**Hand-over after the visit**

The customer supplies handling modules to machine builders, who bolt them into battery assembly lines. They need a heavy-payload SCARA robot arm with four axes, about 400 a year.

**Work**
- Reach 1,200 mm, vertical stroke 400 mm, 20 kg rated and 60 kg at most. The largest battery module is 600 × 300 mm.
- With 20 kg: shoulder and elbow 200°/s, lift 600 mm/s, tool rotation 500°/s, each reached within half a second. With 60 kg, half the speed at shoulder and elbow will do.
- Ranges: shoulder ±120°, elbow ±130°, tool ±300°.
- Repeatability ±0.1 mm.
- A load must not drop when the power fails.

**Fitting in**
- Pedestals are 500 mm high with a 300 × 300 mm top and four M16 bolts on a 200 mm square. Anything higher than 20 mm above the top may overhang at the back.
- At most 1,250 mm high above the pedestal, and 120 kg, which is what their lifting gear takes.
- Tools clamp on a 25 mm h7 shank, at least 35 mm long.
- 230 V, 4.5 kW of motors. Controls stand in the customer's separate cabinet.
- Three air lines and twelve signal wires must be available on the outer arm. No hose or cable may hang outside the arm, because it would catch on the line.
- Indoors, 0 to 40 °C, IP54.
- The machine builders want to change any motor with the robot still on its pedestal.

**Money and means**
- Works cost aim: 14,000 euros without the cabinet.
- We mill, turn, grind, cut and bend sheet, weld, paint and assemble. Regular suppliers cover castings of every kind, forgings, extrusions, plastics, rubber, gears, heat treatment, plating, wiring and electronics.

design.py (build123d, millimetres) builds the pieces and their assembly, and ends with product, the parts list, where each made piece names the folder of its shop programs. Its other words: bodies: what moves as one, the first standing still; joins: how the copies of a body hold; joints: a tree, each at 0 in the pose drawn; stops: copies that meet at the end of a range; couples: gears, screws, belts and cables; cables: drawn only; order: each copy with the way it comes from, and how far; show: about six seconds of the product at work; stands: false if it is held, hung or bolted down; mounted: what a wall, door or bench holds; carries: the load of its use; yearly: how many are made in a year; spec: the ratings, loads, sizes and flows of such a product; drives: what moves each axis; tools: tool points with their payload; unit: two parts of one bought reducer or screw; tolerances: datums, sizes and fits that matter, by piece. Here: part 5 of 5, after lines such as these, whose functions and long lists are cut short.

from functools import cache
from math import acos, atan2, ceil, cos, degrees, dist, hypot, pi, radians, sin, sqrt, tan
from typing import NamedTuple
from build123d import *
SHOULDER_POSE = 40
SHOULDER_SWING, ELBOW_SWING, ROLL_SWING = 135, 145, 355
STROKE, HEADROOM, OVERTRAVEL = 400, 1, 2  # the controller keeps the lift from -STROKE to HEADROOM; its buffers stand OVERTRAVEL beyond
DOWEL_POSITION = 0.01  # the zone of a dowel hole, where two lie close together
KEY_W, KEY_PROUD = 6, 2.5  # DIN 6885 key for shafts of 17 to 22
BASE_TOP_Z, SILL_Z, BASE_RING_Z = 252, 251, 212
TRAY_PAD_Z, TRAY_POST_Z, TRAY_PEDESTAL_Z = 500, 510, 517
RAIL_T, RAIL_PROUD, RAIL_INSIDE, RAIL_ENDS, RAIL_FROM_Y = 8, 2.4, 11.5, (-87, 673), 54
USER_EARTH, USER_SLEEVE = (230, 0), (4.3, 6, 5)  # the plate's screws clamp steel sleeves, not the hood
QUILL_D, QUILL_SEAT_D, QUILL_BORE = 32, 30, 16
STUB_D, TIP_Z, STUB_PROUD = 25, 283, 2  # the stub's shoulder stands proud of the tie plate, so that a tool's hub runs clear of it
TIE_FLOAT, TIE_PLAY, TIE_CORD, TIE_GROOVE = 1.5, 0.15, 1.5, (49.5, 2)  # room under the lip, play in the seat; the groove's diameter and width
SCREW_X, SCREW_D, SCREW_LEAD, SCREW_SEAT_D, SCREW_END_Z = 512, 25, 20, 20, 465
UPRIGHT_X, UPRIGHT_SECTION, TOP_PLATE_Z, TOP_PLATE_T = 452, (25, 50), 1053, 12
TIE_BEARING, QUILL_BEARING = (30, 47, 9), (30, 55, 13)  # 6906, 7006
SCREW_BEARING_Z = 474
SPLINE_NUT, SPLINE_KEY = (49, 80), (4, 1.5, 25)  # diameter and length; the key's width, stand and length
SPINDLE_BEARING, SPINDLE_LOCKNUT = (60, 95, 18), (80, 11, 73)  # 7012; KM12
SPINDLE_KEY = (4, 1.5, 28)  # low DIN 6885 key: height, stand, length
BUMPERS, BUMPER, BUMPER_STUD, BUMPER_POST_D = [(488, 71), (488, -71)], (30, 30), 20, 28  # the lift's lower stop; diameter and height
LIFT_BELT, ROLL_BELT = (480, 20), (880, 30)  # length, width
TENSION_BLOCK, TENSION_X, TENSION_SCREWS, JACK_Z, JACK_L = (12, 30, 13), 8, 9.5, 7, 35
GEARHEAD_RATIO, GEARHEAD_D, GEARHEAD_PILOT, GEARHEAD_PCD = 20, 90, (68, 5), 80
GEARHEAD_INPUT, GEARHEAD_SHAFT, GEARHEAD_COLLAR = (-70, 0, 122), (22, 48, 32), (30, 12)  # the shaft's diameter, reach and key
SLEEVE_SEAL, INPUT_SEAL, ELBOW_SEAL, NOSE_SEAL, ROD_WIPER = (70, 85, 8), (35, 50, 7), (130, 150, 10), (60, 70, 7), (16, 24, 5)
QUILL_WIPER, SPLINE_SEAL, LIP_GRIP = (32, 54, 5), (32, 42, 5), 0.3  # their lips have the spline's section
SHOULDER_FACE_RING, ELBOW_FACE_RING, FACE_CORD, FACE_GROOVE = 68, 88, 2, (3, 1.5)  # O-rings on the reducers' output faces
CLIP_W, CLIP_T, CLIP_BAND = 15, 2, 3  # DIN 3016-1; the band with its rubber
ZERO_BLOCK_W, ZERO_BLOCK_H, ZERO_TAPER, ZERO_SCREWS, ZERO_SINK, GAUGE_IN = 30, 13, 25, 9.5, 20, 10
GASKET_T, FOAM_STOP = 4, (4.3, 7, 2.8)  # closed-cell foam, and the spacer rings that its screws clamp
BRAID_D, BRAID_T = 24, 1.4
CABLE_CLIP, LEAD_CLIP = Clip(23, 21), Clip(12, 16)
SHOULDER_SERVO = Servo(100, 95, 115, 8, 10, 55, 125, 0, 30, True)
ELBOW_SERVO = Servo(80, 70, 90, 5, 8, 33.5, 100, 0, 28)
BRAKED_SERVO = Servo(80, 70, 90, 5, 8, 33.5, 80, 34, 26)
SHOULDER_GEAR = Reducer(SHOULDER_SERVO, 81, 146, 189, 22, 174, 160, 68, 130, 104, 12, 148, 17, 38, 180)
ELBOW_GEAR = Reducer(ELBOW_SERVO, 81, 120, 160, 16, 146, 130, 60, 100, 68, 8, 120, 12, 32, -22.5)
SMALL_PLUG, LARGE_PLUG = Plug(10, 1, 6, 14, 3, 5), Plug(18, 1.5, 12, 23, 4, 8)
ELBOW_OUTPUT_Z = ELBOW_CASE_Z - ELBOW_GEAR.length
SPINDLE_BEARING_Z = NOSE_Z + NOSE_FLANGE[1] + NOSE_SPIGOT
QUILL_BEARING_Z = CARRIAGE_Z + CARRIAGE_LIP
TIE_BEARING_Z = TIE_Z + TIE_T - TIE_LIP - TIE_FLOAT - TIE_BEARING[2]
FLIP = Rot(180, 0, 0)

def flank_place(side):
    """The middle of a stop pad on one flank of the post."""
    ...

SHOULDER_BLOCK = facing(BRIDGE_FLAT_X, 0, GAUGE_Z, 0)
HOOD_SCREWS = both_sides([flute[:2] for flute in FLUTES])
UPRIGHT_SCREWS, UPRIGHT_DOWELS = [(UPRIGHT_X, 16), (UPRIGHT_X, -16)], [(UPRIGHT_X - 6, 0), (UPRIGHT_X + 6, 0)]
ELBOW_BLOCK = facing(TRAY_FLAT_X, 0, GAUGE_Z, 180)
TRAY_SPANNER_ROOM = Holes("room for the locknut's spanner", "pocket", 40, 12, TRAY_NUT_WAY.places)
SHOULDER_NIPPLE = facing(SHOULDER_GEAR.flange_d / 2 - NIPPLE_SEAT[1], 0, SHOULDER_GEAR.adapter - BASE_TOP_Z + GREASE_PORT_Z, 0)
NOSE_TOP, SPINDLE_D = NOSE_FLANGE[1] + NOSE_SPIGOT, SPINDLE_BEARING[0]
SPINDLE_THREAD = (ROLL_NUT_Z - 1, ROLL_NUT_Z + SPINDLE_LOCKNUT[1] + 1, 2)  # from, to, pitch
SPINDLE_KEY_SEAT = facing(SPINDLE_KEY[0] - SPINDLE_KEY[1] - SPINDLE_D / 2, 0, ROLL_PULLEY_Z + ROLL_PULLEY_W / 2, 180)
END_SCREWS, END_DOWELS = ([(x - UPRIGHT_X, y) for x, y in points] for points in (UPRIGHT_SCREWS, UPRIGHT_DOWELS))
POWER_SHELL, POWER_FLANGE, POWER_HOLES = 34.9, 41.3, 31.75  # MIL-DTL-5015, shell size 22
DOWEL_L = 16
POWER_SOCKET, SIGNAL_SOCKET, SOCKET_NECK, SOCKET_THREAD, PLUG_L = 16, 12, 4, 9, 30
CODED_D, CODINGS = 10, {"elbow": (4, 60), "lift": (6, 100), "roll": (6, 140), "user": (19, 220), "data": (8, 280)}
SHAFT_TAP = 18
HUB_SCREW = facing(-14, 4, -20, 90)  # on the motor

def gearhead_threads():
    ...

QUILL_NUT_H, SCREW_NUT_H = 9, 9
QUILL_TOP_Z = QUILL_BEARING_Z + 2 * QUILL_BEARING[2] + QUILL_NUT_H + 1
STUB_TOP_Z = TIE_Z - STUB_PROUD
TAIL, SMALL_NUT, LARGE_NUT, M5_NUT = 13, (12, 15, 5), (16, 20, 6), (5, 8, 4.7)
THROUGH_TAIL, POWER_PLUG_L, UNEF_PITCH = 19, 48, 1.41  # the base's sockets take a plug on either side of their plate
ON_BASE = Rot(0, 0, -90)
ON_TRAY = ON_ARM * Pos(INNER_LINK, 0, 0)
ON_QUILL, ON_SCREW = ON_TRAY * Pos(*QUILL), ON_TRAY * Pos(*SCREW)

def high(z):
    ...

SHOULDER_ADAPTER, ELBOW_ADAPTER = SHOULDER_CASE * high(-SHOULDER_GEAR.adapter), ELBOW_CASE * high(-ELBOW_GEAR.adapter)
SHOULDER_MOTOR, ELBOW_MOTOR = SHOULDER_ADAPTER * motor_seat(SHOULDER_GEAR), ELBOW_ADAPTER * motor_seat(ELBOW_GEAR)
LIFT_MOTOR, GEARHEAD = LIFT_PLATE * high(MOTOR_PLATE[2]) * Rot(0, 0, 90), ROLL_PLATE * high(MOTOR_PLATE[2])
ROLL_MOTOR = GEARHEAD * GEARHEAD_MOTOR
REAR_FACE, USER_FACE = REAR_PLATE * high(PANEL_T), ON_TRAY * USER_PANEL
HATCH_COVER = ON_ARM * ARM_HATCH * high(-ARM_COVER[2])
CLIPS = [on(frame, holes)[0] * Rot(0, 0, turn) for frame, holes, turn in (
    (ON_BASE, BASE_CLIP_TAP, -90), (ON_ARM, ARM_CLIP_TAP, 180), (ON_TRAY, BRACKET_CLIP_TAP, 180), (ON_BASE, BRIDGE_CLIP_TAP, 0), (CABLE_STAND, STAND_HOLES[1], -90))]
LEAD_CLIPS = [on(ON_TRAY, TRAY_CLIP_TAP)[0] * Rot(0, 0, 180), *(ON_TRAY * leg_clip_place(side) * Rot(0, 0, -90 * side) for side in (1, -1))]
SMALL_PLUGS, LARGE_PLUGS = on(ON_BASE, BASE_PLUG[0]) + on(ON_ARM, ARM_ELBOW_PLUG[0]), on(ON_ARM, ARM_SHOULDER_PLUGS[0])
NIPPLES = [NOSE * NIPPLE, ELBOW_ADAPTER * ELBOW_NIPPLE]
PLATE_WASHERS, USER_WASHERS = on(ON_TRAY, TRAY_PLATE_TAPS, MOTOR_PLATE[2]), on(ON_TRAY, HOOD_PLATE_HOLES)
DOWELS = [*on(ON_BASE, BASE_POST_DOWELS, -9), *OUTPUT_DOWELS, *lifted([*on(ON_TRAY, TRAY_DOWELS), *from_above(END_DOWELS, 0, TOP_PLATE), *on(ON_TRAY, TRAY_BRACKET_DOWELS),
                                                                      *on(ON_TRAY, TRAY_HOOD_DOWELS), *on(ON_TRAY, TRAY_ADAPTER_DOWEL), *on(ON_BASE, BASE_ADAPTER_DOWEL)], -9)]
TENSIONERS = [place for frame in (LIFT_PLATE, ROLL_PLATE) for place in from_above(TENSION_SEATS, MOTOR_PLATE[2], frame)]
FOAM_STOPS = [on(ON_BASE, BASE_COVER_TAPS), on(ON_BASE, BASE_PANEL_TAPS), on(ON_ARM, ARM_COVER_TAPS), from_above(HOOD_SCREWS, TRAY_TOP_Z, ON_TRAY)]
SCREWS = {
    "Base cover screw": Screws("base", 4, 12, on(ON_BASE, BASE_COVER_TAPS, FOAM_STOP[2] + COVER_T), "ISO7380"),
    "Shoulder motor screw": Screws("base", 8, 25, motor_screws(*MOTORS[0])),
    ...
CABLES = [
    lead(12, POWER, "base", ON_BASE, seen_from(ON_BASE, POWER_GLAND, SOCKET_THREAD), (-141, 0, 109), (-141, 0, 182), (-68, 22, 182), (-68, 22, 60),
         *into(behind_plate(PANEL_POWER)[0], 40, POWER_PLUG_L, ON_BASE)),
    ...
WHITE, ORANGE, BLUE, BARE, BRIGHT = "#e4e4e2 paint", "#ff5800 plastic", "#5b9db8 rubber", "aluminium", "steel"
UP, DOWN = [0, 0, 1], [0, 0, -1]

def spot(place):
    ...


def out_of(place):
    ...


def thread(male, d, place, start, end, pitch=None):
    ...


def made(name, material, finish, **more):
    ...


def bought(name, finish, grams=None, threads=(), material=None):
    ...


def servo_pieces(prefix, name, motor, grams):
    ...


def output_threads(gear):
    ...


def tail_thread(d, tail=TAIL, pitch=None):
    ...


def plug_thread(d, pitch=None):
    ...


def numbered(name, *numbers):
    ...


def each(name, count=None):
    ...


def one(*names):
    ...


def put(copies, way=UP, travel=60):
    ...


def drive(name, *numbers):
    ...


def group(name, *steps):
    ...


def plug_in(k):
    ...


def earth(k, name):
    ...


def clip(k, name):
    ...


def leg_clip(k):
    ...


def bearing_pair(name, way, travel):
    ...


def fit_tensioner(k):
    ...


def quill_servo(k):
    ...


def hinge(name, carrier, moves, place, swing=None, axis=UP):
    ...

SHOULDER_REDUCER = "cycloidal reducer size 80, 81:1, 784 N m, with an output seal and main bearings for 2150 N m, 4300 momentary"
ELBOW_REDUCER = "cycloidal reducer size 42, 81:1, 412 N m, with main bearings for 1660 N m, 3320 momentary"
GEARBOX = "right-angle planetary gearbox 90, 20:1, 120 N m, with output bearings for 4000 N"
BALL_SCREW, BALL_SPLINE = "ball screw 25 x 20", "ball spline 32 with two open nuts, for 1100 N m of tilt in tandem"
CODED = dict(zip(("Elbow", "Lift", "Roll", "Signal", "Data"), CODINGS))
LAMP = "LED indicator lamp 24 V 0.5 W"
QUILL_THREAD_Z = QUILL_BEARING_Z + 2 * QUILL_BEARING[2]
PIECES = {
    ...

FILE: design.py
    **made("Elbow zero block", "aluminium 6061-T6", WHITE), **made("Motor plate", "mild steel S235", "zinc steel"), **made("User plate", "aluminium 5052-H32", BARE),
    **made("Connector plate", "stainless steel 304", BRIGHT), **made("Arm cover", "aluminium 5052-H32", WHITE), **made("Base cover", "steel DC01", "zinc steel"),
    **made("Pulley washer", "mild steel S235", "zinc steel"), **made("Pulley flange", "mild steel S235", "zinc steel"), **made("Gearhead plate", "mild steel S235", "zinc steel"),
    **made("Gearhead pulley", "steel C45", "blackened steel"), **made("Spindle", "steel C45", "blackened steel"), **made("Spindle spacer", "steel C45", "blackened steel"),
    **made("Tension block", "aluminium 6061-T6", BARE), **made("Left leg", "aluminium 5052-H32", BARE), **made("Right leg", "aluminium 5052-H32", BARE),
    **made("Cable stand", "mild steel S235", "zinc steel"),
    **made("Hood gasket", "foam", BLUE), **made("User gasket", "foam", BLUE), **made("Base gasket", "foam", BLUE),
    **made("Connector gasket", "foam", BLUE), **made("Arm gasket", "foam", BLUE),
    **made("Lift buffer", "rubber NBR", "black rubber"), **made("Shoulder buffer", "rubber NBR", "#d0d0d0 rubber"),
    **made("Encoder board", "FR4", "green plastic"),
    **servo_pieces("Shoulder", "AC servo motor 230 V 2 kW 6.4 N m with multi-turn absolute encoder, PTC thermal protector and flying leads", SHOULDER_SERVO, (3900, 1400, 300)),
    **servo_pieces("Elbow", "AC servo motor 230 V 1 kW 3.2 N m with multi-turn absolute encoder and PTC thermal protector", ELBOW_SERVO, (1900, 700, 200)),
    **servo_pieces("Quill", "AC servo motor 230 V 750 W 2.4 N m with 24 V brake of 3.2 N m, multi-turn absolute encoder and PTC thermal protector", BRAKED_SERVO, (1500, 600, 200, 700)),
    "Input gear": bought(SHOULDER_REDUCER, BRIGHT, 350), "Shoulder reducer case": bought(SHOULDER_REDUCER, "blackened steel", 3650),
    "Shoulder reducer output": bought(SHOULDER_REDUCER, BRIGHT, 5300, output_threads(SHOULDER_GEAR)),
    "Elbow input gear": bought(ELBOW_REDUCER, BRIGHT, 250), "Elbow reducer case": bought(ELBOW_REDUCER, "blackened steel", 2850),
    "Elbow reducer output": bought(ELBOW_REDUCER, BRIGHT, 3200, output_threads(ELBOW_GEAR)),
    "Gearhead case": bought(GEARBOX, "dark grey paint", 3850, [thread(False, holes.d, place, 0, -holes.depth) for holes in gearhead_threads() for place in holes.places]),
    "Gearhead shaft": bought(GEARBOX, BRIGHT, 680, [thread(False, 6, FLIP, GEARHEAD_SHAFT[1], GEARHEAD_SHAFT[1] - SHAFT_TAP)]),
    "Gearhead hub": bought(GEARBOX, BRIGHT, 270, [thread(False, 5, HUB_SCREW, -4.5, -18)]),
    "Ball screw": bought(BALL_SCREW, BRIGHT, 2100, [thread(True, SCREW_SEAT_D, Location(), SCREW_END_Z, SCREW_BEARING_Z + 2, 1)], "bearing steel 100Cr6"), "Ball nut": bought(BALL_SCREW, BRIGHT, 600),
    "Quill": bought(BALL_SPLINE, "chrome", 3400, [thread(True, QUILL_SEAT_D, Location(), STUB_TOP_Z, TIE_BEARING_Z + 2, 1.5), thread(True, QUILL_SEAT_D, Location(), QUILL_TOP_Z, QUILL_THREAD_Z - 2, 1.5)], "bearing steel 100Cr6"),
    "Spline nut": bought(BALL_SPLINE, BRIGHT, 600), "Spindle key": bought(f"parallel key DIN 6885 {KEY_W} x {SPINDLE_KEY[0]} x {SPINDLE_KEY[2]}", BRIGHT, material="steel C45"),
    "Spline ring": {**bought(f"single-turn spiral retaining ring for a {SPLINE_NUT[0]} bore, light series", BRIGHT, material="spring steel"), "flexible": True},
    "Spindle locknut": bought("self-locking shaft locknut KMK12 M60x2", BRIGHT, 170, [thread(False, SPINDLE_D, Location(), 0, SPINDLE_LOCKNUT[1], SPINDLE_THREAD[2])], "steel"),
    **{f"Spindle bearing {half}": bought("angular contact ball bearing 7012", BRIGHT, grams, material="bearing steel 100Cr6") for half, grams in (("inner", 160), ("outer", 250))},
    "Quill locknut": bought("self-locking shaft locknut KMK6 M30x1.5", BRIGHT, 55, [thread(False, QUILL_SEAT_D, Location(), 0, QUILL_NUT_H, 1.5)], "steel"),
    "Screw locknut": bought("self-locking shaft locknut KMK4 M20x1", BRIGHT, 30, [thread(False, SCREW_SEAT_D, Location(), 0, SCREW_NUT_H, 1)], "steel"),
    **{f"{name} bearing {half}": bought(kind, BRIGHT, material="bearing steel 100Cr6") for half in ("inner", "outer") for name, kind in (
        ("Tie", "sealed ball bearing 6906"), ("Quill", "angular contact ball bearing 7006"), ("Screw", "angular contact ball bearing 7004"), ("Top", "BEARING 6002"))},
    "Rod bushing": bought("flanged linear ball bushing LMF16UU", BRIGHT, 120, material="bearing steel 100Cr6"),
    "Lift belt": bought("carbon-cord toothed belt HTD {}-8M-{}, 2500 N".format(*LIFT_BELT), "black rubber", 55, material="rubber CR"),
    "Roll belt": bought("carbon-cord toothed belt HTD {}-8M-{}, 3900 N".format(*ROLL_BELT), "black rubber", 150, material="rubber CR"),

    **{name: bought(f"{kind} {' x '.join(map(str, sizes))} NBR", "black rubber", material="rubber NBR") for name, kind, sizes in (
        ("Sleeve seal", "shaft seal", SLEEVE_SEAL), ("Input seal", "shaft seal", INPUT_SEAL), ("Elbow seal", "shaft seal with dust lip", ELBOW_SEAL),
        ("Nose seal", "shaft seal with dust lip", NOSE_SEAL), ("Quill wiper", "two-lip profile wiper for ball splines", QUILL_WIPER),
        ("Spline seal", "profile end seal for ball splines", SPLINE_SEAL), ("Rod wiper", "wiper seal", ROD_WIPER))},
    "Shoulder O-ring": {"bought": "ORING 141x3"}, "Elbow O-ring": {"bought": "ORING 115x3"}, "Tie O-ring": {"bought": f"ORING {TIE_BEARING[1]}x{TIE_CORD}"},
    "Shoulder face O-ring": {"bought": f"ORING {SHOULDER_FACE_RING}x{FACE_CORD}"}, "Elbow face O-ring": {"bought": f"ORING {ELBOW_FACE_RING}x{FACE_CORD}"},
    # At full speed the lift brings 45 J with its rotor and 60 kg; its two bumpers take 68 J in the 12 mm that the carriage has left
    "Lift bumper": bought("polyurethane bumper {} x {} with M8 stud, 34 J at 40 %".format(*BUMPER), "#c8a030 rubber", 40, tail_thread(8, BUMPER_STUD), "TPU"),
    "Dowel": {"bought": f"ISO2338 6x{DOWEL_L}"}, "Plate washer": {"bought": "ISO7089 M8"}, "User washer": {"bought": "ISO7089 M4"}, "Hood insert": {"bought": f"INSERT M4x{RAIL_T}"},
    "Jack bolt": {"bought": f"ISO4017 M5x{JACK_L}"}, "Jack nut": {"bought": "ISO4032 M5"}, "Earth nut": {"bought": "ISO4032 M5"}, "Leg clip nut": {"bought": "ISO4032 M5"},
    **{name: bought(f"spacer ring {' x '.join(map(str, sizes))}", BRIGHT, material="stainless steel 304") for name, sizes in (("Gasket spacer", FOAM_STOP), ("User sleeve", USER_SLEEVE))},
    **{name: bought(f"blanking plug {d}", "#e4e4e2 rubber", material="rubber EPDM") for name, d in (("Tray plug", TRAY_SPANNER_ROOM.d), ("Quill plug", QUILL_BORE))},
    **{name: bought(f"screw plug M{plug.thread}x{plug.pitch} with O-ring", WHITE, None, [thread(True, plug.thread, high(-plug.high), -2, -plug.length, plug.pitch)], "steel")
       for name, plug in (("Small plug", SMALL_PLUG), ("Large plug", LARGE_PLUG))},
    "Earth lug": bought("tinned ring terminal M5", BRIGHT, material="copper"), "Serrated washer": bought("serrated lock washer DIN 6798 A 5.3", "zinc steel", material="spring steel"),
    **{name: bought(f"rubber-lined P-clip DIN 3016-1, {size.bore} x {CLIP_W}", "black rubber", grams) for name, size, grams in (("Cable clip", CABLE_CLIP, 18), ("Lead clip", LEAD_CLIP, 10))},
    **{f"{link} braid": bought(f"braided chafe sleeve {BRAID_D}", "black rubber", grams, material="fabric") for link, grams in (("Post", 20), ("Arm", 30), ("Bracket", 20))},
    "Power socket": bought("through-bulkhead socket MIL-DTL-5015 22-22, 4 poles, 500 V 46 A, keyed", "dark grey paint", 110, tail_thread(POWER_SHELL, THROUGH_TAIL, UNEF_PITCH)),
    "Power plug": bought("plug MIL-DTL-5015 22-22, 4 poles, 500 V 46 A, keyed", "dark grey paint", 90, plug_thread(POWER_SHELL, UNEF_PITCH)),
    **{name: bought(f"{kind} M{d}, {poles}", finish, grams, threads) for size, d, poles, grams in (
        *((size, POWER_SOCKET, "{} poles, {}, second key at {} degrees".format(CODINGS[circuit][0], "60 V 3 A" if size in ("Signal", "Data") else "400 V 20 A", CODINGS[circuit][1]), 30)
          for size, circuit in CODED.items()), ("Encoder", SIGNAL_SOCKET, "4 poles, 60 V 4 A, keyed", 15))
       for name, kind, finish, threads in ((f"{size} socket", "through-bulkhead socket", BRIGHT, tail_thread(d, THROUGH_TAIL)), (f"{size} plug", "plug", "black plastic", plug_thread(d)))},
    **{name: bought(f"plug M{POWER_SOCKET}, {poles} poles, 400 V 20 A, keyed", "black plastic", 30, plug_thread(POWER_SOCKET)) for name, poles in (("Elbow motor plug", 4), ("Motor plug", 6))},
    "Air fitting": bought("bulkhead air fitting M12x1 for 6 mm hose, 10 bar", "chrome", 20, tail_thread(12)),
    "Large air fitting": bought("bulkhead air fitting M12x1 for 6 and 8 mm hose, 10 bar", "chrome", 28, tail_thread(12)),
    "Jack post": bought("D-sub jack post, M3 to 4-40 UNC", "chrome", 1, tail_thread(3, 6), "brass"),
    "Lamp bezel": bought(LAMP, "chrome", 20, tail_thread(16)), "Lamp": bought(LAMP, "#dfe3d0 plastic", 6),
    **{f"{size} panel nut": bought(f"panel nut M{d}x1", "chrome", grams, [thread(False, d, Location(), 0, height)], "brass")
       for size, (d, _, height), grams in (("Small", SMALL_NUT, 3), ("Large", LARGE_NUT, 6))},
    "Brake button": bought("push button M12, 24 V 1 A", "chrome", 15, tail_thread(12)),
    "Bus socket": bought("panel socket M12, 4 poles, 60 V 4 A, keyed", "chrome", 15, tail_thread(12)),
    "User socket": bought("D-sub socket, 15 poles, with dust cap", "chrome", 15),
    "Grease nipple": bought("grease nipple DIN 71412 M6", "chrome", 3, [thread(True, 6, Location(), 0, -6)]),
    "Funnel nipple": bought("funnel grease nipple DIN 3405 A M6", "zinc steel", 2, tail_thread(6, 6)),
    "Zero gauge": bought("zeroing gauge cartridge M8", BRIGHT, 10, [thread(True, 8, Location(), 0, -ZERO_BLOCK_H)]),
    **{name: {"bought": f"{kind.standard} M{kind.d}x{kind.length}", "finish": "zinc steel" if kind.d < 6 else "blackened steel"} for name, kind in SCREWS.items()},
}

SPACERS = iter(each("Gasket spacer", sum(map(len, FOAM_STOPS))))
BASE_SPACERS, PANEL_SPACERS, ARM_SPACERS, HOOD_SPACERS = ([next(SPACERS) for _ in places] for places in FOAM_STOPS)
PANEL_NUTS, USER_NUTS = each("Small panel nut", 4) + each("Large panel nut", 5), [*numbered("Small panel nut", 5, 6, 7, 8, 9), "Large panel nut-6"]
USER_FITTED = [*numbered("Air fitting", 4, 5), *one("Large air fitting", "Brake button", "Bus socket", "User socket")]
MOTOR_PLUGS = ["Elbow motor plug-1", *each("Motor plug", 2)]
INSERTS, USER_SLEEVES = each("Hood insert", len(HOOD_SCREWS)), each("User sleeve", len(USER_WASHERS))
BODIES = {
    "base": [],
    "shoulder rotor": one("Shoulder rotor", "Input gear"),
    "inner arm": [*one("Inner arm", "Shoulder reducer output", "Elbow reducer output", "Elbow seal", "Shoulder face O-ring", "Elbow face O-ring", "Arm cover", "Arm gasket", "Arm braid"),
                  "Small plug-2", *each("Large plug", 2), *each("Stop sleeve", 2), *each("Cable sleeve", 2), "Cable clip-2", *numbered("Dowel", 3, 4), "Earth lug-3", "Serrated washer-3", *ARM_SPACERS],
    "outer arm": [*one("Tray", "Tray plug", "Elbow adapter", "Elbow stator", "Elbow encoder", "Elbow reducer case", "Elbow O-ring", "Elbow zero block", "Elbow bracket", "Bracket cover",
                       "Quill nose", "Screw bearing cap", "Upright", "Top plate", "Top bearing outer", "Motor plate", "Gearhead plate", "Gearhead case", "Lift belt", "Roll belt",
                       "Encoder board", "Hood gasket", "Hood", "Left leg", "Right leg", "User plate", "User gasket", "Lamp", "Lamp bezel", "Lift buffer", "Cable stand", "Bracket braid"),
                  "Input seal-2", "Sleeve seal-2", "Zero gauge-2", *numbered("Cable clip", 3, 5), *numbered("Earth lug", 2, 5), *numbered("Serrated washer", 2, 5), *each("Dowel", len(DOWELS))[4:-1],
                  *MOTOR_PLUGS, *each("Encoder plug", 3), *each("Lead clip", len(LEAD_CLIPS)), *each("Plate washer", len(PLATE_WASHERS)), *each("User washer", len(USER_WASHERS)),
                  *HOOD_SPACERS, *USER_FITTED, *USER_NUTS, *INSERTS, *USER_SLEEVES,
                  *(copy for name in ("Tension block", "Jack bolt", "Jack nut") for copy in each(name, len(TENSIONERS))),
                  *(copy for name in ("Rod bushing", "Rod wiper", "Screw bearing outer", "Spindle bearing outer", "Quill stator", "Quill brake", "Quill encoder", "Grease nipple", "Hood rail", "Jack post",
                                      "Nose seal", "Lift bumper", "Leg clip nut") for copy in each(name, 2))],
    "elbow rotor": one("Elbow rotor", "Elbow input gear"),
    "lift rotor": one("Quill rotor", "Motor pulley", "Pulley washer"),
    "ball screw": [*one("Ball screw", "Lift pulley", "Screw spacer", "Screw locknut", "Top bearing inner"), *each("Screw bearing inner", 2)],
    "carriage": [*one("Carriage", "Ball nut", "Quill bearing cap", "Tie plate", "Tie O-ring", "Tie bearing outer"), *each("Guide rod", 2), *each("Quill bearing outer", 2)],
    "quill": [*one("Quill", "Quill plug", "Tie bearing inner"), *each("Quill collar", 2), *each("Quill locknut", 2), *each("Quill bearing inner", 2)],
    "spindle": [*one("Spindle", "Spindle spacer", "Spindle key", "Spindle locknut", "Roll pulley", "Quill wiper", "Spline seal", "Spline ring"), *each("Spline nut", 2), *each("Spindle bearing inner", 2)],
    "gearhead shaft": [*one("Gearhead shaft", "Gearhead pulley", "Pulley flange"), "Pulley washer-2"],
    "roll rotor": ["Quill rotor-2", "Gearhead hub-1"],
}

PRESSED = [
    ("Tray plug-1", "Tray-1"), ("Quill plug-1", "Quill-1"), ("Lamp-1", "Lamp bezel-1"),
    ("Input seal-1", "Shoulder adapter-1"), ("Input seal-2", "Elbow adapter-1"), ("Sleeve seal-1", "Cable bridge-1"), ("Sleeve seal-2", "Elbow bracket-1"), ("Elbow seal-1", "Inner arm-1"),
    ("Nose seal-1", "Quill nose-1"), ("Nose seal-2", "Quill nose-1"), ("Quill wiper-1", "Spindle-1"), ("Spline seal-1", "Spline nut-2"), ("Rod wiper-1", "Tray-1"), ("Rod wiper-2", "Tray-1"),
    ("Spline nut-1", "Spindle-1"), ("Spline nut-2", "Spindle-1"), ("Lift pulley-1", "Ball screw-1"), ("Screw spacer-1", "Ball screw-1"),
    ("Top bearing inner-1", "Ball screw-1"),
    *zip(each("Dowel", len(DOWELS)), one("Base", "Base", "Shoulder reducer output", "Elbow reducer output", "Tray", "Tray", "Upright", "Upright", *["Tray"] * 5, "Base")),
    *((insert, f"Hood rail-{1 if y > 0 else 2}") for insert, (_, y) in zip(INSERTS, HOOD_SCREWS)),
]
GLUED = [("Shoulder buffer-1", "Base-1"), ("Shoulder buffer-2", "Base-1"), ("Lift buffer-1", "Top plate-1"), ("Hood rail-1", "Hood-1"), ("Hood rail-2", "Hood-1"),
         ("Hood gasket-1", "Tray-1"), ("User gasket-1", "User plate-1"), ("Base gasket-1", "Base cover-1"), ("Arm gasket-1", "Inner arm-1"), ("Connector gasket-1", "Base-1")]
CLAMPED = [("Gearhead hub-1", "Quill rotor-2"), *zip(each("Cable clip", len(CLIPS)), one("Post braid", "Arm braid", "Bracket braid", "Post braid", "Bracket braid"))]

REARWARD, DECKWARD, HATCHWARD = out_of(REAR_FACE), out_of(USER_FACE), out_of(HATCH_COVER)
INWARD = lambda way: [-v for v in way]
ORDER = [
    {"put": ["Base-1"]}, group("base cover", ["Base cover-1"], put("Base gasket-1", UP, 10), put(BASE_SPACERS, UP, 10)), put("@base cover", DOWN, 20), drive("Base cover screw"),
    put(numbered("Dowel", 1, 2, 14), UP, 30),
    # Each input gear is made fast on its motor first, and enters its seal from the back, chamfer leading
    group("shoulder drive", ["Shoulder adapter-1"], put("Input seal-1", UP, 40), put("Funnel nipple-1", out_of(SHOULDER_ADAPTER * SHOULDER_NIPPLE), 15),
          group("shoulder motor", one("Shoulder stator", "Shoulder rotor", "Shoulder encoder"), put("Input gear-1", UP, 60), drive("Input gear screw")),
          put("@shoulder motor", DOWN, 100), drive("Shoulder motor screw"),
          group("shoulder reducer", one("Shoulder reducer case", "Shoulder reducer output"), put("Dowel-3", UP, 20), put("Shoulder O-ring-1", DOWN, 15)),
          put("@shoulder reducer", UP, 70), drive("Shoulder adapter screw")),
    put("@shoulder drive", UP, 400), drive("Shoulder case bolt"), put("Small plug-1", out_of(SMALL_PLUGS[0]), 15),
    *(put(f"Shoulder buffer-{k}", out_of(ON_BASE * flank_place(side)), 15) for k, side in ((1, 1), (2, -1))),
    group("inner arm", ["Inner arm-1"], put("Shoulder face O-ring-1", DOWN, 80), put("Elbow face O-ring-1", UP, 40),
          put("Elbow seal-1", UP, 20), put(each("Stop sleeve", 2), DOWN, 20), drive("Stop screw"),
          *(put(copy, out_of(place), 20) for copy, place in zip([*each("Large plug", 2), "Small plug-2"], LARGE_PLUGS + SMALL_PLUGS[1:]))),
    put("@inner arm", UP, 200), drive("Shoulder output bolt"), put("Cable sleeve-1", UP, 30), drive("Shoulder sleeve screw"),
    group("bridge", ["Cable bridge-1"], put("Sleeve seal-1", UP, 40), put("Shoulder zero block-1", out_of(ON_BASE * SHOULDER_BLOCK), 20), drive("Shoulder block screw"), put("Zero gauge-1", UP, 25)),
    put("@bridge", UP, 60), drive("Bridge screw"),
    # The outer arm is built and closed on the bench, with the harness hanging from its cable mouth
    group("outer arm", ["Tray-1"], put("Dowel-13", DOWN, 50),
          group("elbow drive", ["Elbow adapter-1"], put("Input seal-2", DOWN, 40), put("Grease nipple-2", UP, 12),
                group("elbow reducer", one("Elbow reducer case", "Elbow reducer output"), put("Dowel-4", DOWN, 20), put("Elbow O-ring-1", UP, 15)),
                put("@elbow reducer", DOWN, 50), drive("Elbow adapter screw")),
          put("@elbow drive", DOWN, 100), drive("Elbow case bolt"),
          group("elbow motor", one("Elbow stator", "Elbow rotor", "Elbow encoder"), put("Elbow input gear-1", DOWN, 50), drive("Elbow gear screw")),
          put("@elbow motor", UP, 140), drive("Elbow motor screw"), *plug_in(0),
          put("Encoder board-1", UP, 90), drive("Board screw"), *earth(1, "Tray earth screw"),
          group("cable stand", ["Cable stand-1"], *clip(4, "Stand clip screw")), put("@cable stand", UP, 80), drive("Stand screw"),
          put("Lead clip-1", UP, 80), drive("Floor clip screw"), put(each("Lift bumper", 2), UP, 30),
          put(each("Rod bushing", 2), UP, 120), drive("Bushing screw"), put(each("Rod wiper", 2), DOWN, 20), put(numbered("Dowel", 5, 6, 11, 12), UP, 90), put(numbered("Dowel", 9, 10), DOWN, 20),
          *bearing_pair("Screw", UP, 110), put("Screw bearing cap-1", UP, 90), drive("Screw cap screw"),
          # The spline nuts go in with their keys in line, and keep their balls without the shaft
          group("spindle", ["Spindle-1"], put("Spline nut-1", UP, 170), put("Spline nut-2", UP, 90), put("Spline ring-1", UP, 10), put("Spline seal-1", UP, 10), *bearing_pair("Spindle", UP, 125)),
          put("@spindle", DOWN, 140),
          group("nose", ["Quill nose-1"], put("Nose seal-2", UP, 20), put("Grease nipple-1", out_of(NIPPLES[0]), 12)), put("@nose", DOWN, 65), drive("Nose screw"),
          put("Nose seal-1", DOWN, 15),
          put("Spindle spacer-1", UP, 90), put("Spindle key-1", out_of(ON_QUILL * SPINDLE_KEY_SEAT), 10), put("Roll pulley-1", UP, 70), put("Spindle locknut-1", UP, 35),
          group("roll drive", ["Gearhead plate-1"], put(one("Gearhead case", "Gearhead shaft", "Gearhead hub"), UP, 60), drive("Gearhead screw"),
                put(quill_servo(2), out_of(ROLL_MOTOR), 50), drive("Roll motor screw"), drive("Hub screw"), *plug_in(2),
                put("Pulley flange-1", DOWN, 45), put("Gearhead pulley-1", DOWN, 45), put("Pulley washer-2", DOWN, 10), drive("Roll shaft screw")),
          # Each belt is endless: it is dropped over its shafts and slipped on to the pulleys while its plate is still loose
          put("@roll drive", UP, 150), {"put": ["Roll belt-1"], "in_place": "wound"},
          group("lift drive", ["Motor plate-1"], put(quill_servo(1), UP, 50), drive("Lift motor screw"), put("Motor pulley-1", DOWN, 35), put("Pulley washer-1", DOWN, 10), drive("Lift shaft screw")),
          put("@lift drive", UP, 60), {"put": ["Lift belt-1"], "in_place": "wound"},
          # The quill's locknut is tightened and locked in the open, before its bearings go into the carriage. Lowered, the quill finds its spline and guides the screw into its bearings
          group("carriage", ["Carriage-1"], put(one("Ball screw", "Ball nut"), UP, 580), drive("Ball nut screw"), put("Lift pulley-1", DOWN, 120), put("Screw spacer-1", DOWN, 90),
                group("quill", ["Quill-1"], put("Quill collar-2", UP, 60), *bearing_pair("Quill", UP, 50), put("Quill locknut-2", UP, 20), put("Quill plug-1", UP, 15)),
                put("@quill", UP, 770), put("Quill bearing cap-1", UP, 20), drive("Quill cap screw")),
          put("@carriage", UP, 450), put("Screw locknut-1", DOWN, 30), put("Tray plug-1", DOWN, 12), put("Quill wiper-1", DOWN, 125),
          *(step for k in (1, 2) for step in (put(f"Guide rod-{k}", DOWN, 570), drive("Upper rod screw", k))),
          put("Quill collar-1", DOWN, 90), group("tie plate", ["Tie plate-1"], put("Tie O-ring-1", DOWN, 20), put(one("Tie bearing inner", "Tie bearing outer"), DOWN, 25)), put("@tie plate", DOWN, 80),
          put("Quill locknut-1", DOWN, 60), drive("Lower rod screw"),
          put("Upright-1", UP, 90), drive("Upright screw"), put(numbered("Dowel", 7, 8), UP, 20),
          group("top plate", ["Top plate-1"], put("Lift buffer-1", DOWN, 15)), put("@top plate", UP, 40), drive("Top plate screw"), put(one("Top bearing inner", "Top bearing outer"), UP, 20),
          put(each("Plate washer", len(PLATE_WASHERS)), UP, 20), drive("Motor plate screw"),
          *(step for k in range(len(TENSIONERS)) for step in fit_tensioner(k)), drive("Tension block screw"), *plug_in(1),
          put("Elbow zero block-1", out_of(ON_TRAY * ELBOW_BLOCK), 20), drive("Elbow block screw"), put("Zero gauge-2", UP, 25),
          # The user plate stands on its legs and is wired in the open; nothing hangs on the hood
          group("user plate", ["User plate-1"], put(USER_FITTED, DECKWARD, 20), put(one("Lamp bezel", "Lamp"), DECKWARD, 20), put(USER_NUTS, INWARD(DECKWARD), 15),
                put(each("Jack post", 2), DECKWARD, 15), *earth(4, "User earth screw"), put("User gasket-1", DECKWARD, 40), put(one("Left leg", "Right leg"), INWARD(DECKWARD), 20), drive("Leg top screw"),
                *leg_clip(1), *leg_clip(2)),
          put("@user plate", UP, 230), drive("Leg foot screw"),
          put("Hood gasket-1", UP, 520), put(HOOD_SPACERS, UP, 10),
          group("hood", ["Hood-1"], *(step for k, inserts in ((1, INSERTS[6:]), (2, INSERTS[:6])) for step in (
              group(f"rail {k}", [f"Hood rail-{k}"], put(inserts, UP, 12)), put(f"@rail {k}", DOWN, 15)))),
          put("@hood", UP, 520), put(each("Hood screw"), DOWN, 140), put(USER_SLEEVES, DECKWARD, 10), put(each("User washer", len(USER_WASHERS)), DECKWARD, 10), drive("User plate screw")),
    put("@outer arm", UP, 200), drive("Elbow output bolt"), put("Cable sleeve-2", DOWN, 30), drive("Elbow sleeve screw"),
    group("bracket", ["Elbow bracket-1"], put("Sleeve seal-2", UP, 15)), put("@bracket", DOWN, 150), drive("Bracket screw"), drive("Bracket bolt"),
    # The harness is drawn through bracket, arm, bridge and post, one plug after another, and clipped with both joints at mid-range
    *clip(2, "Bracket clip screw"), *clip(1, "Arm clip screw"), *earth(2, "Arm earth screw"), *clip(3, "Bridge clip screw"), *clip(0, "Base clip screw"), *earth(3, "Post earth screw"),
    *({"put": [copy], "in_place": "threaded"} for copy in one("Bracket braid", "Arm braid", "Post braid")),
    put("Arm gasket-1", HATCHWARD, 20), put(ARM_SPACERS, HATCHWARD, 15), put("Arm cover-1", HATCHWARD, 20), drive("Arm cover screw"),
    group("rear plate", ["Connector plate-1"], put("Power socket-1", REARWARD, 25), drive("Power socket screw"),
          put([*(f"{size} socket-1" for size in CODED), "Encoder socket-1", *each("Air fitting", 3)], REARWARD, 25), put(PANEL_NUTS, INWARD(REARWARD), 20),
          *earth(0, "Base earth screw"), put("Earth nut-1", REARWARD, 15),
          put([*(f"{size} plug-1" for size in CODED), "Encoder plug-4", "Power plug-1"], INWARD(REARWARD), 12)),
    put("Connector gasket-1", REARWARD, 20), put(PANEL_SPACERS, REARWARD, 10), put("@rear plate", REARWARD, 70), drive("Connector plate screw"),
    put("Shoulder cap-1", UP, 40), drive("Cap screw"), put("Bracket cover-1", DOWN, 50), drive("Bracket cover screw"),
]

LIFT_LOW, LIFT_HIGH = -STROKE - OVERTRAVEL, HEADROOM + OVERTRAVEL
product = {
    "name": "Heavy SCARA robot, 1200 reach, 400 stroke, 60 kg",
    "yearly": 400,
    "pieces": PIECES,
    "bodies": {body: copies + [copy for name, kind in SCREWS.items() if kind.body == body for copy in each(name)] for body, copies in BODIES.items()},
    "joins": [[a, b, "press"] for a, b in PRESSED] + [[a, b, "glue"] for a, b in GLUED] + [[a, b, "clamp"] for a, b in CLAMPED],
    "joints": [
        # The hinges' ranges are the controller's. Its two-channel monitor holds shoulder and elbow under the speed from which their shorted windings alone (600 and 280 N m) stop
        # them within the range: with 20 kg they slow over the last 68 and 36 degrees, also after a power cut. The buffers and stop sleeves, 2 to 3 degrees beyond, take jogging speed.
        # The monitor also keeps tie plate, quill and tool out of the room that the base's plugs and cables take: 200 wide, 260 high, to 400 behind the shoulder's axis
        hinge("shoulder", "base", "inner arm", ON_BASE * high(BASE_TOP_Z + 40), [-SHOULDER_SWING - SHOULDER_POSE, SHOULDER_SWING - SHOULDER_POSE]),
        hinge("elbow", "inner arm", "outer arm", ON_TRAY * high(ELBOW_OUTPUT_Z + 20), [-ELBOW_SWING, ELBOW_SWING]),
        {"name": "lift", "type": "slide", "on": "outer arm", "moves": "carriage", "at": spot(ON_QUILL * high(TRAY_PAD_Z)), "axis": UP, "range": [LIFT_LOW, LIFT_HIGH]},
        hinge("roll", "carriage", "quill", ON_QUILL * high(QUILL_BEARING_Z), [-ROLL_SWING, ROLL_SWING]),
        hinge("shoulder rotor", "base", "shoulder rotor", SHOULDER_MOTOR),
        hinge("elbow rotor", "outer arm", "elbow rotor", ELBOW_MOTOR),
        hinge("ball screw", "outer arm", "ball screw", ON_SCREW * high(TRAY_PAD_Z)),
        hinge("lift rotor", "outer arm", "lift rotor", LIFT_MOTOR),
        hinge("spindle", "outer arm", "spindle", ON_QUILL * high(SPINDLE_BEARING_Z + SPINDLE_BEARING[2])),
        hinge("gearhead shaft", "outer arm", "gearhead shaft", GEARHEAD),
        hinge("roll rotor", "outer arm", "roll rotor", ROLL_MOTOR, axis=out_of(ROLL_MOTOR)),
    ],
    "stops": [{"joint": "lift", "at": LIFT_LOW, "between": ["Carriage-1", "Lift bumper-1"]}, {"joint": "lift", "at": LIFT_HIGH, "between": ["Ball nut-1", "Lift buffer-1"]}],
    "couples": [
        {"follows": "shoulder rotor", "drive": "shoulder", "ratio": SHOULDER_GEAR.ratio, "between": ["Input gear-1", "Shoulder reducer output-1"], "unit": True},
        {"follows": "elbow rotor", "drive": "elbow", "ratio": ELBOW_GEAR.ratio, "between": ["Elbow input gear-1", "Elbow reducer output-1"], "unit": True},
        {"follows": "ball screw", "drive": "lift", "ratio": -360 / SCREW_LEAD, "between": ["Ball screw-1", "Ball nut-1"], "unit": True},
        {"follows": "lift rotor", "drive": "ball screw", "between": ["Motor pulley-1", "Lift pulley-1"], "belt": "Lift belt-1"},
        # The spline has no gearing: its balls pass the nuts' turn to the quill and let it slide
        {"follows": "spindle", "drive": "roll", "ratio": 1, "between": ["Spline nut-1", "Quill-1"], "unit": True},
        {"follows": "gearhead shaft", "drive": "spindle", "between": ["Gearhead pulley-1", "Roll pulley-1"], "belt": "Roll belt-1"},
        {"follows": "roll rotor", "drive": "gearhead shaft", "ratio": GEARHEAD_RATIO, "between": ["Gearhead hub-1", "Gearhead shaft-1"], "unit": True},
    ],
    # Motor torque x ratio x efficiency; the controller holds the lift to 1 g, and the roll's peak to 105 N m, which with its preload pulls the belt with 2650 N (a brake stop: 2750)
    # The speeds hold up to the rated 20 kg. With m kg more than that, shoulder and elbow are held to sqrt(20 / m) of their speed and 20 / m of their acceleration: 58 % and a third
    # with 60 kg. So the load pulls sideways with 1150 N at most, and at full stroke, with both axes turning, tilts the spline with 700 N m
    "drives": [
        {"joint": "shoulder", "by": ["Shoulder stator-1", "Shoulder rotor-1"], "rated": 410, "peak": 1230, "speed": 230, "brake": False},
        {"joint": "elbow", "by": ["Elbow stator-1", "Elbow rotor-1"], "rated": 190, "peak": 570, "speed": 260, "brake": False},
        {"joint": "lift", "by": ["Quill stator-1", "Quill rotor-1"], "rated": 1000, "peak": 3000, "speed": 750, "brake": True},
        {"joint": "roll", "by": ["Quill stator-2", "Quill rotor-2"], "rated": 64, "peak": 105, "speed": 690, "brake": True},
    ],
    "tools": [{"on": "Quill-1", "at": spot(ON_QUILL * high(TIP_Z)), "payload_kg": 60}],
    "cables": CABLES,
    "order": ORDER,
    "show": [
        {"move": {"shoulder": 35, "elbow": 45, "roll": -80}, "seconds": 1},
        {"move": {"lift": -250}, "seconds": 0.6}, {"move": {"lift": 0}, "seconds": 0.6},
        {"move": {"shoulder": -105, "elbow": -70, "roll": 175}, "seconds": 1.5},
        {"move": {"lift": -250}, "seconds": 0.6}, {"move": {"lift": 0}, "seconds": 0.6},
        {"move": {"shoulder": 0, "elbow": 0, "roll": 0}, "seconds": 1.2},
    ],
    "carries": [{"on": ["Quill-1"], "newtons": 600}],
    "stands": False,
    "mounted": ["Base-1"],
    # At each end of the upright two round dowels enter at once, so the holes that the mill reams for them are held closer than usual
    "tolerances": {name: {"features": [{"at": [x, y, z], "size": "H7", "position": DOWEL_POSITION} for x, y in points]}
                   for name, points, z in (("Tray", UPRIGHT_DOWELS, TRAY_PAD_Z - 4), ("Top plate", END_DOWELS, TOP_PLATE_T / 2))},
    "spec": {"grams": 120000, "volts": 230, "watts": 4500, "ip": 54},
}
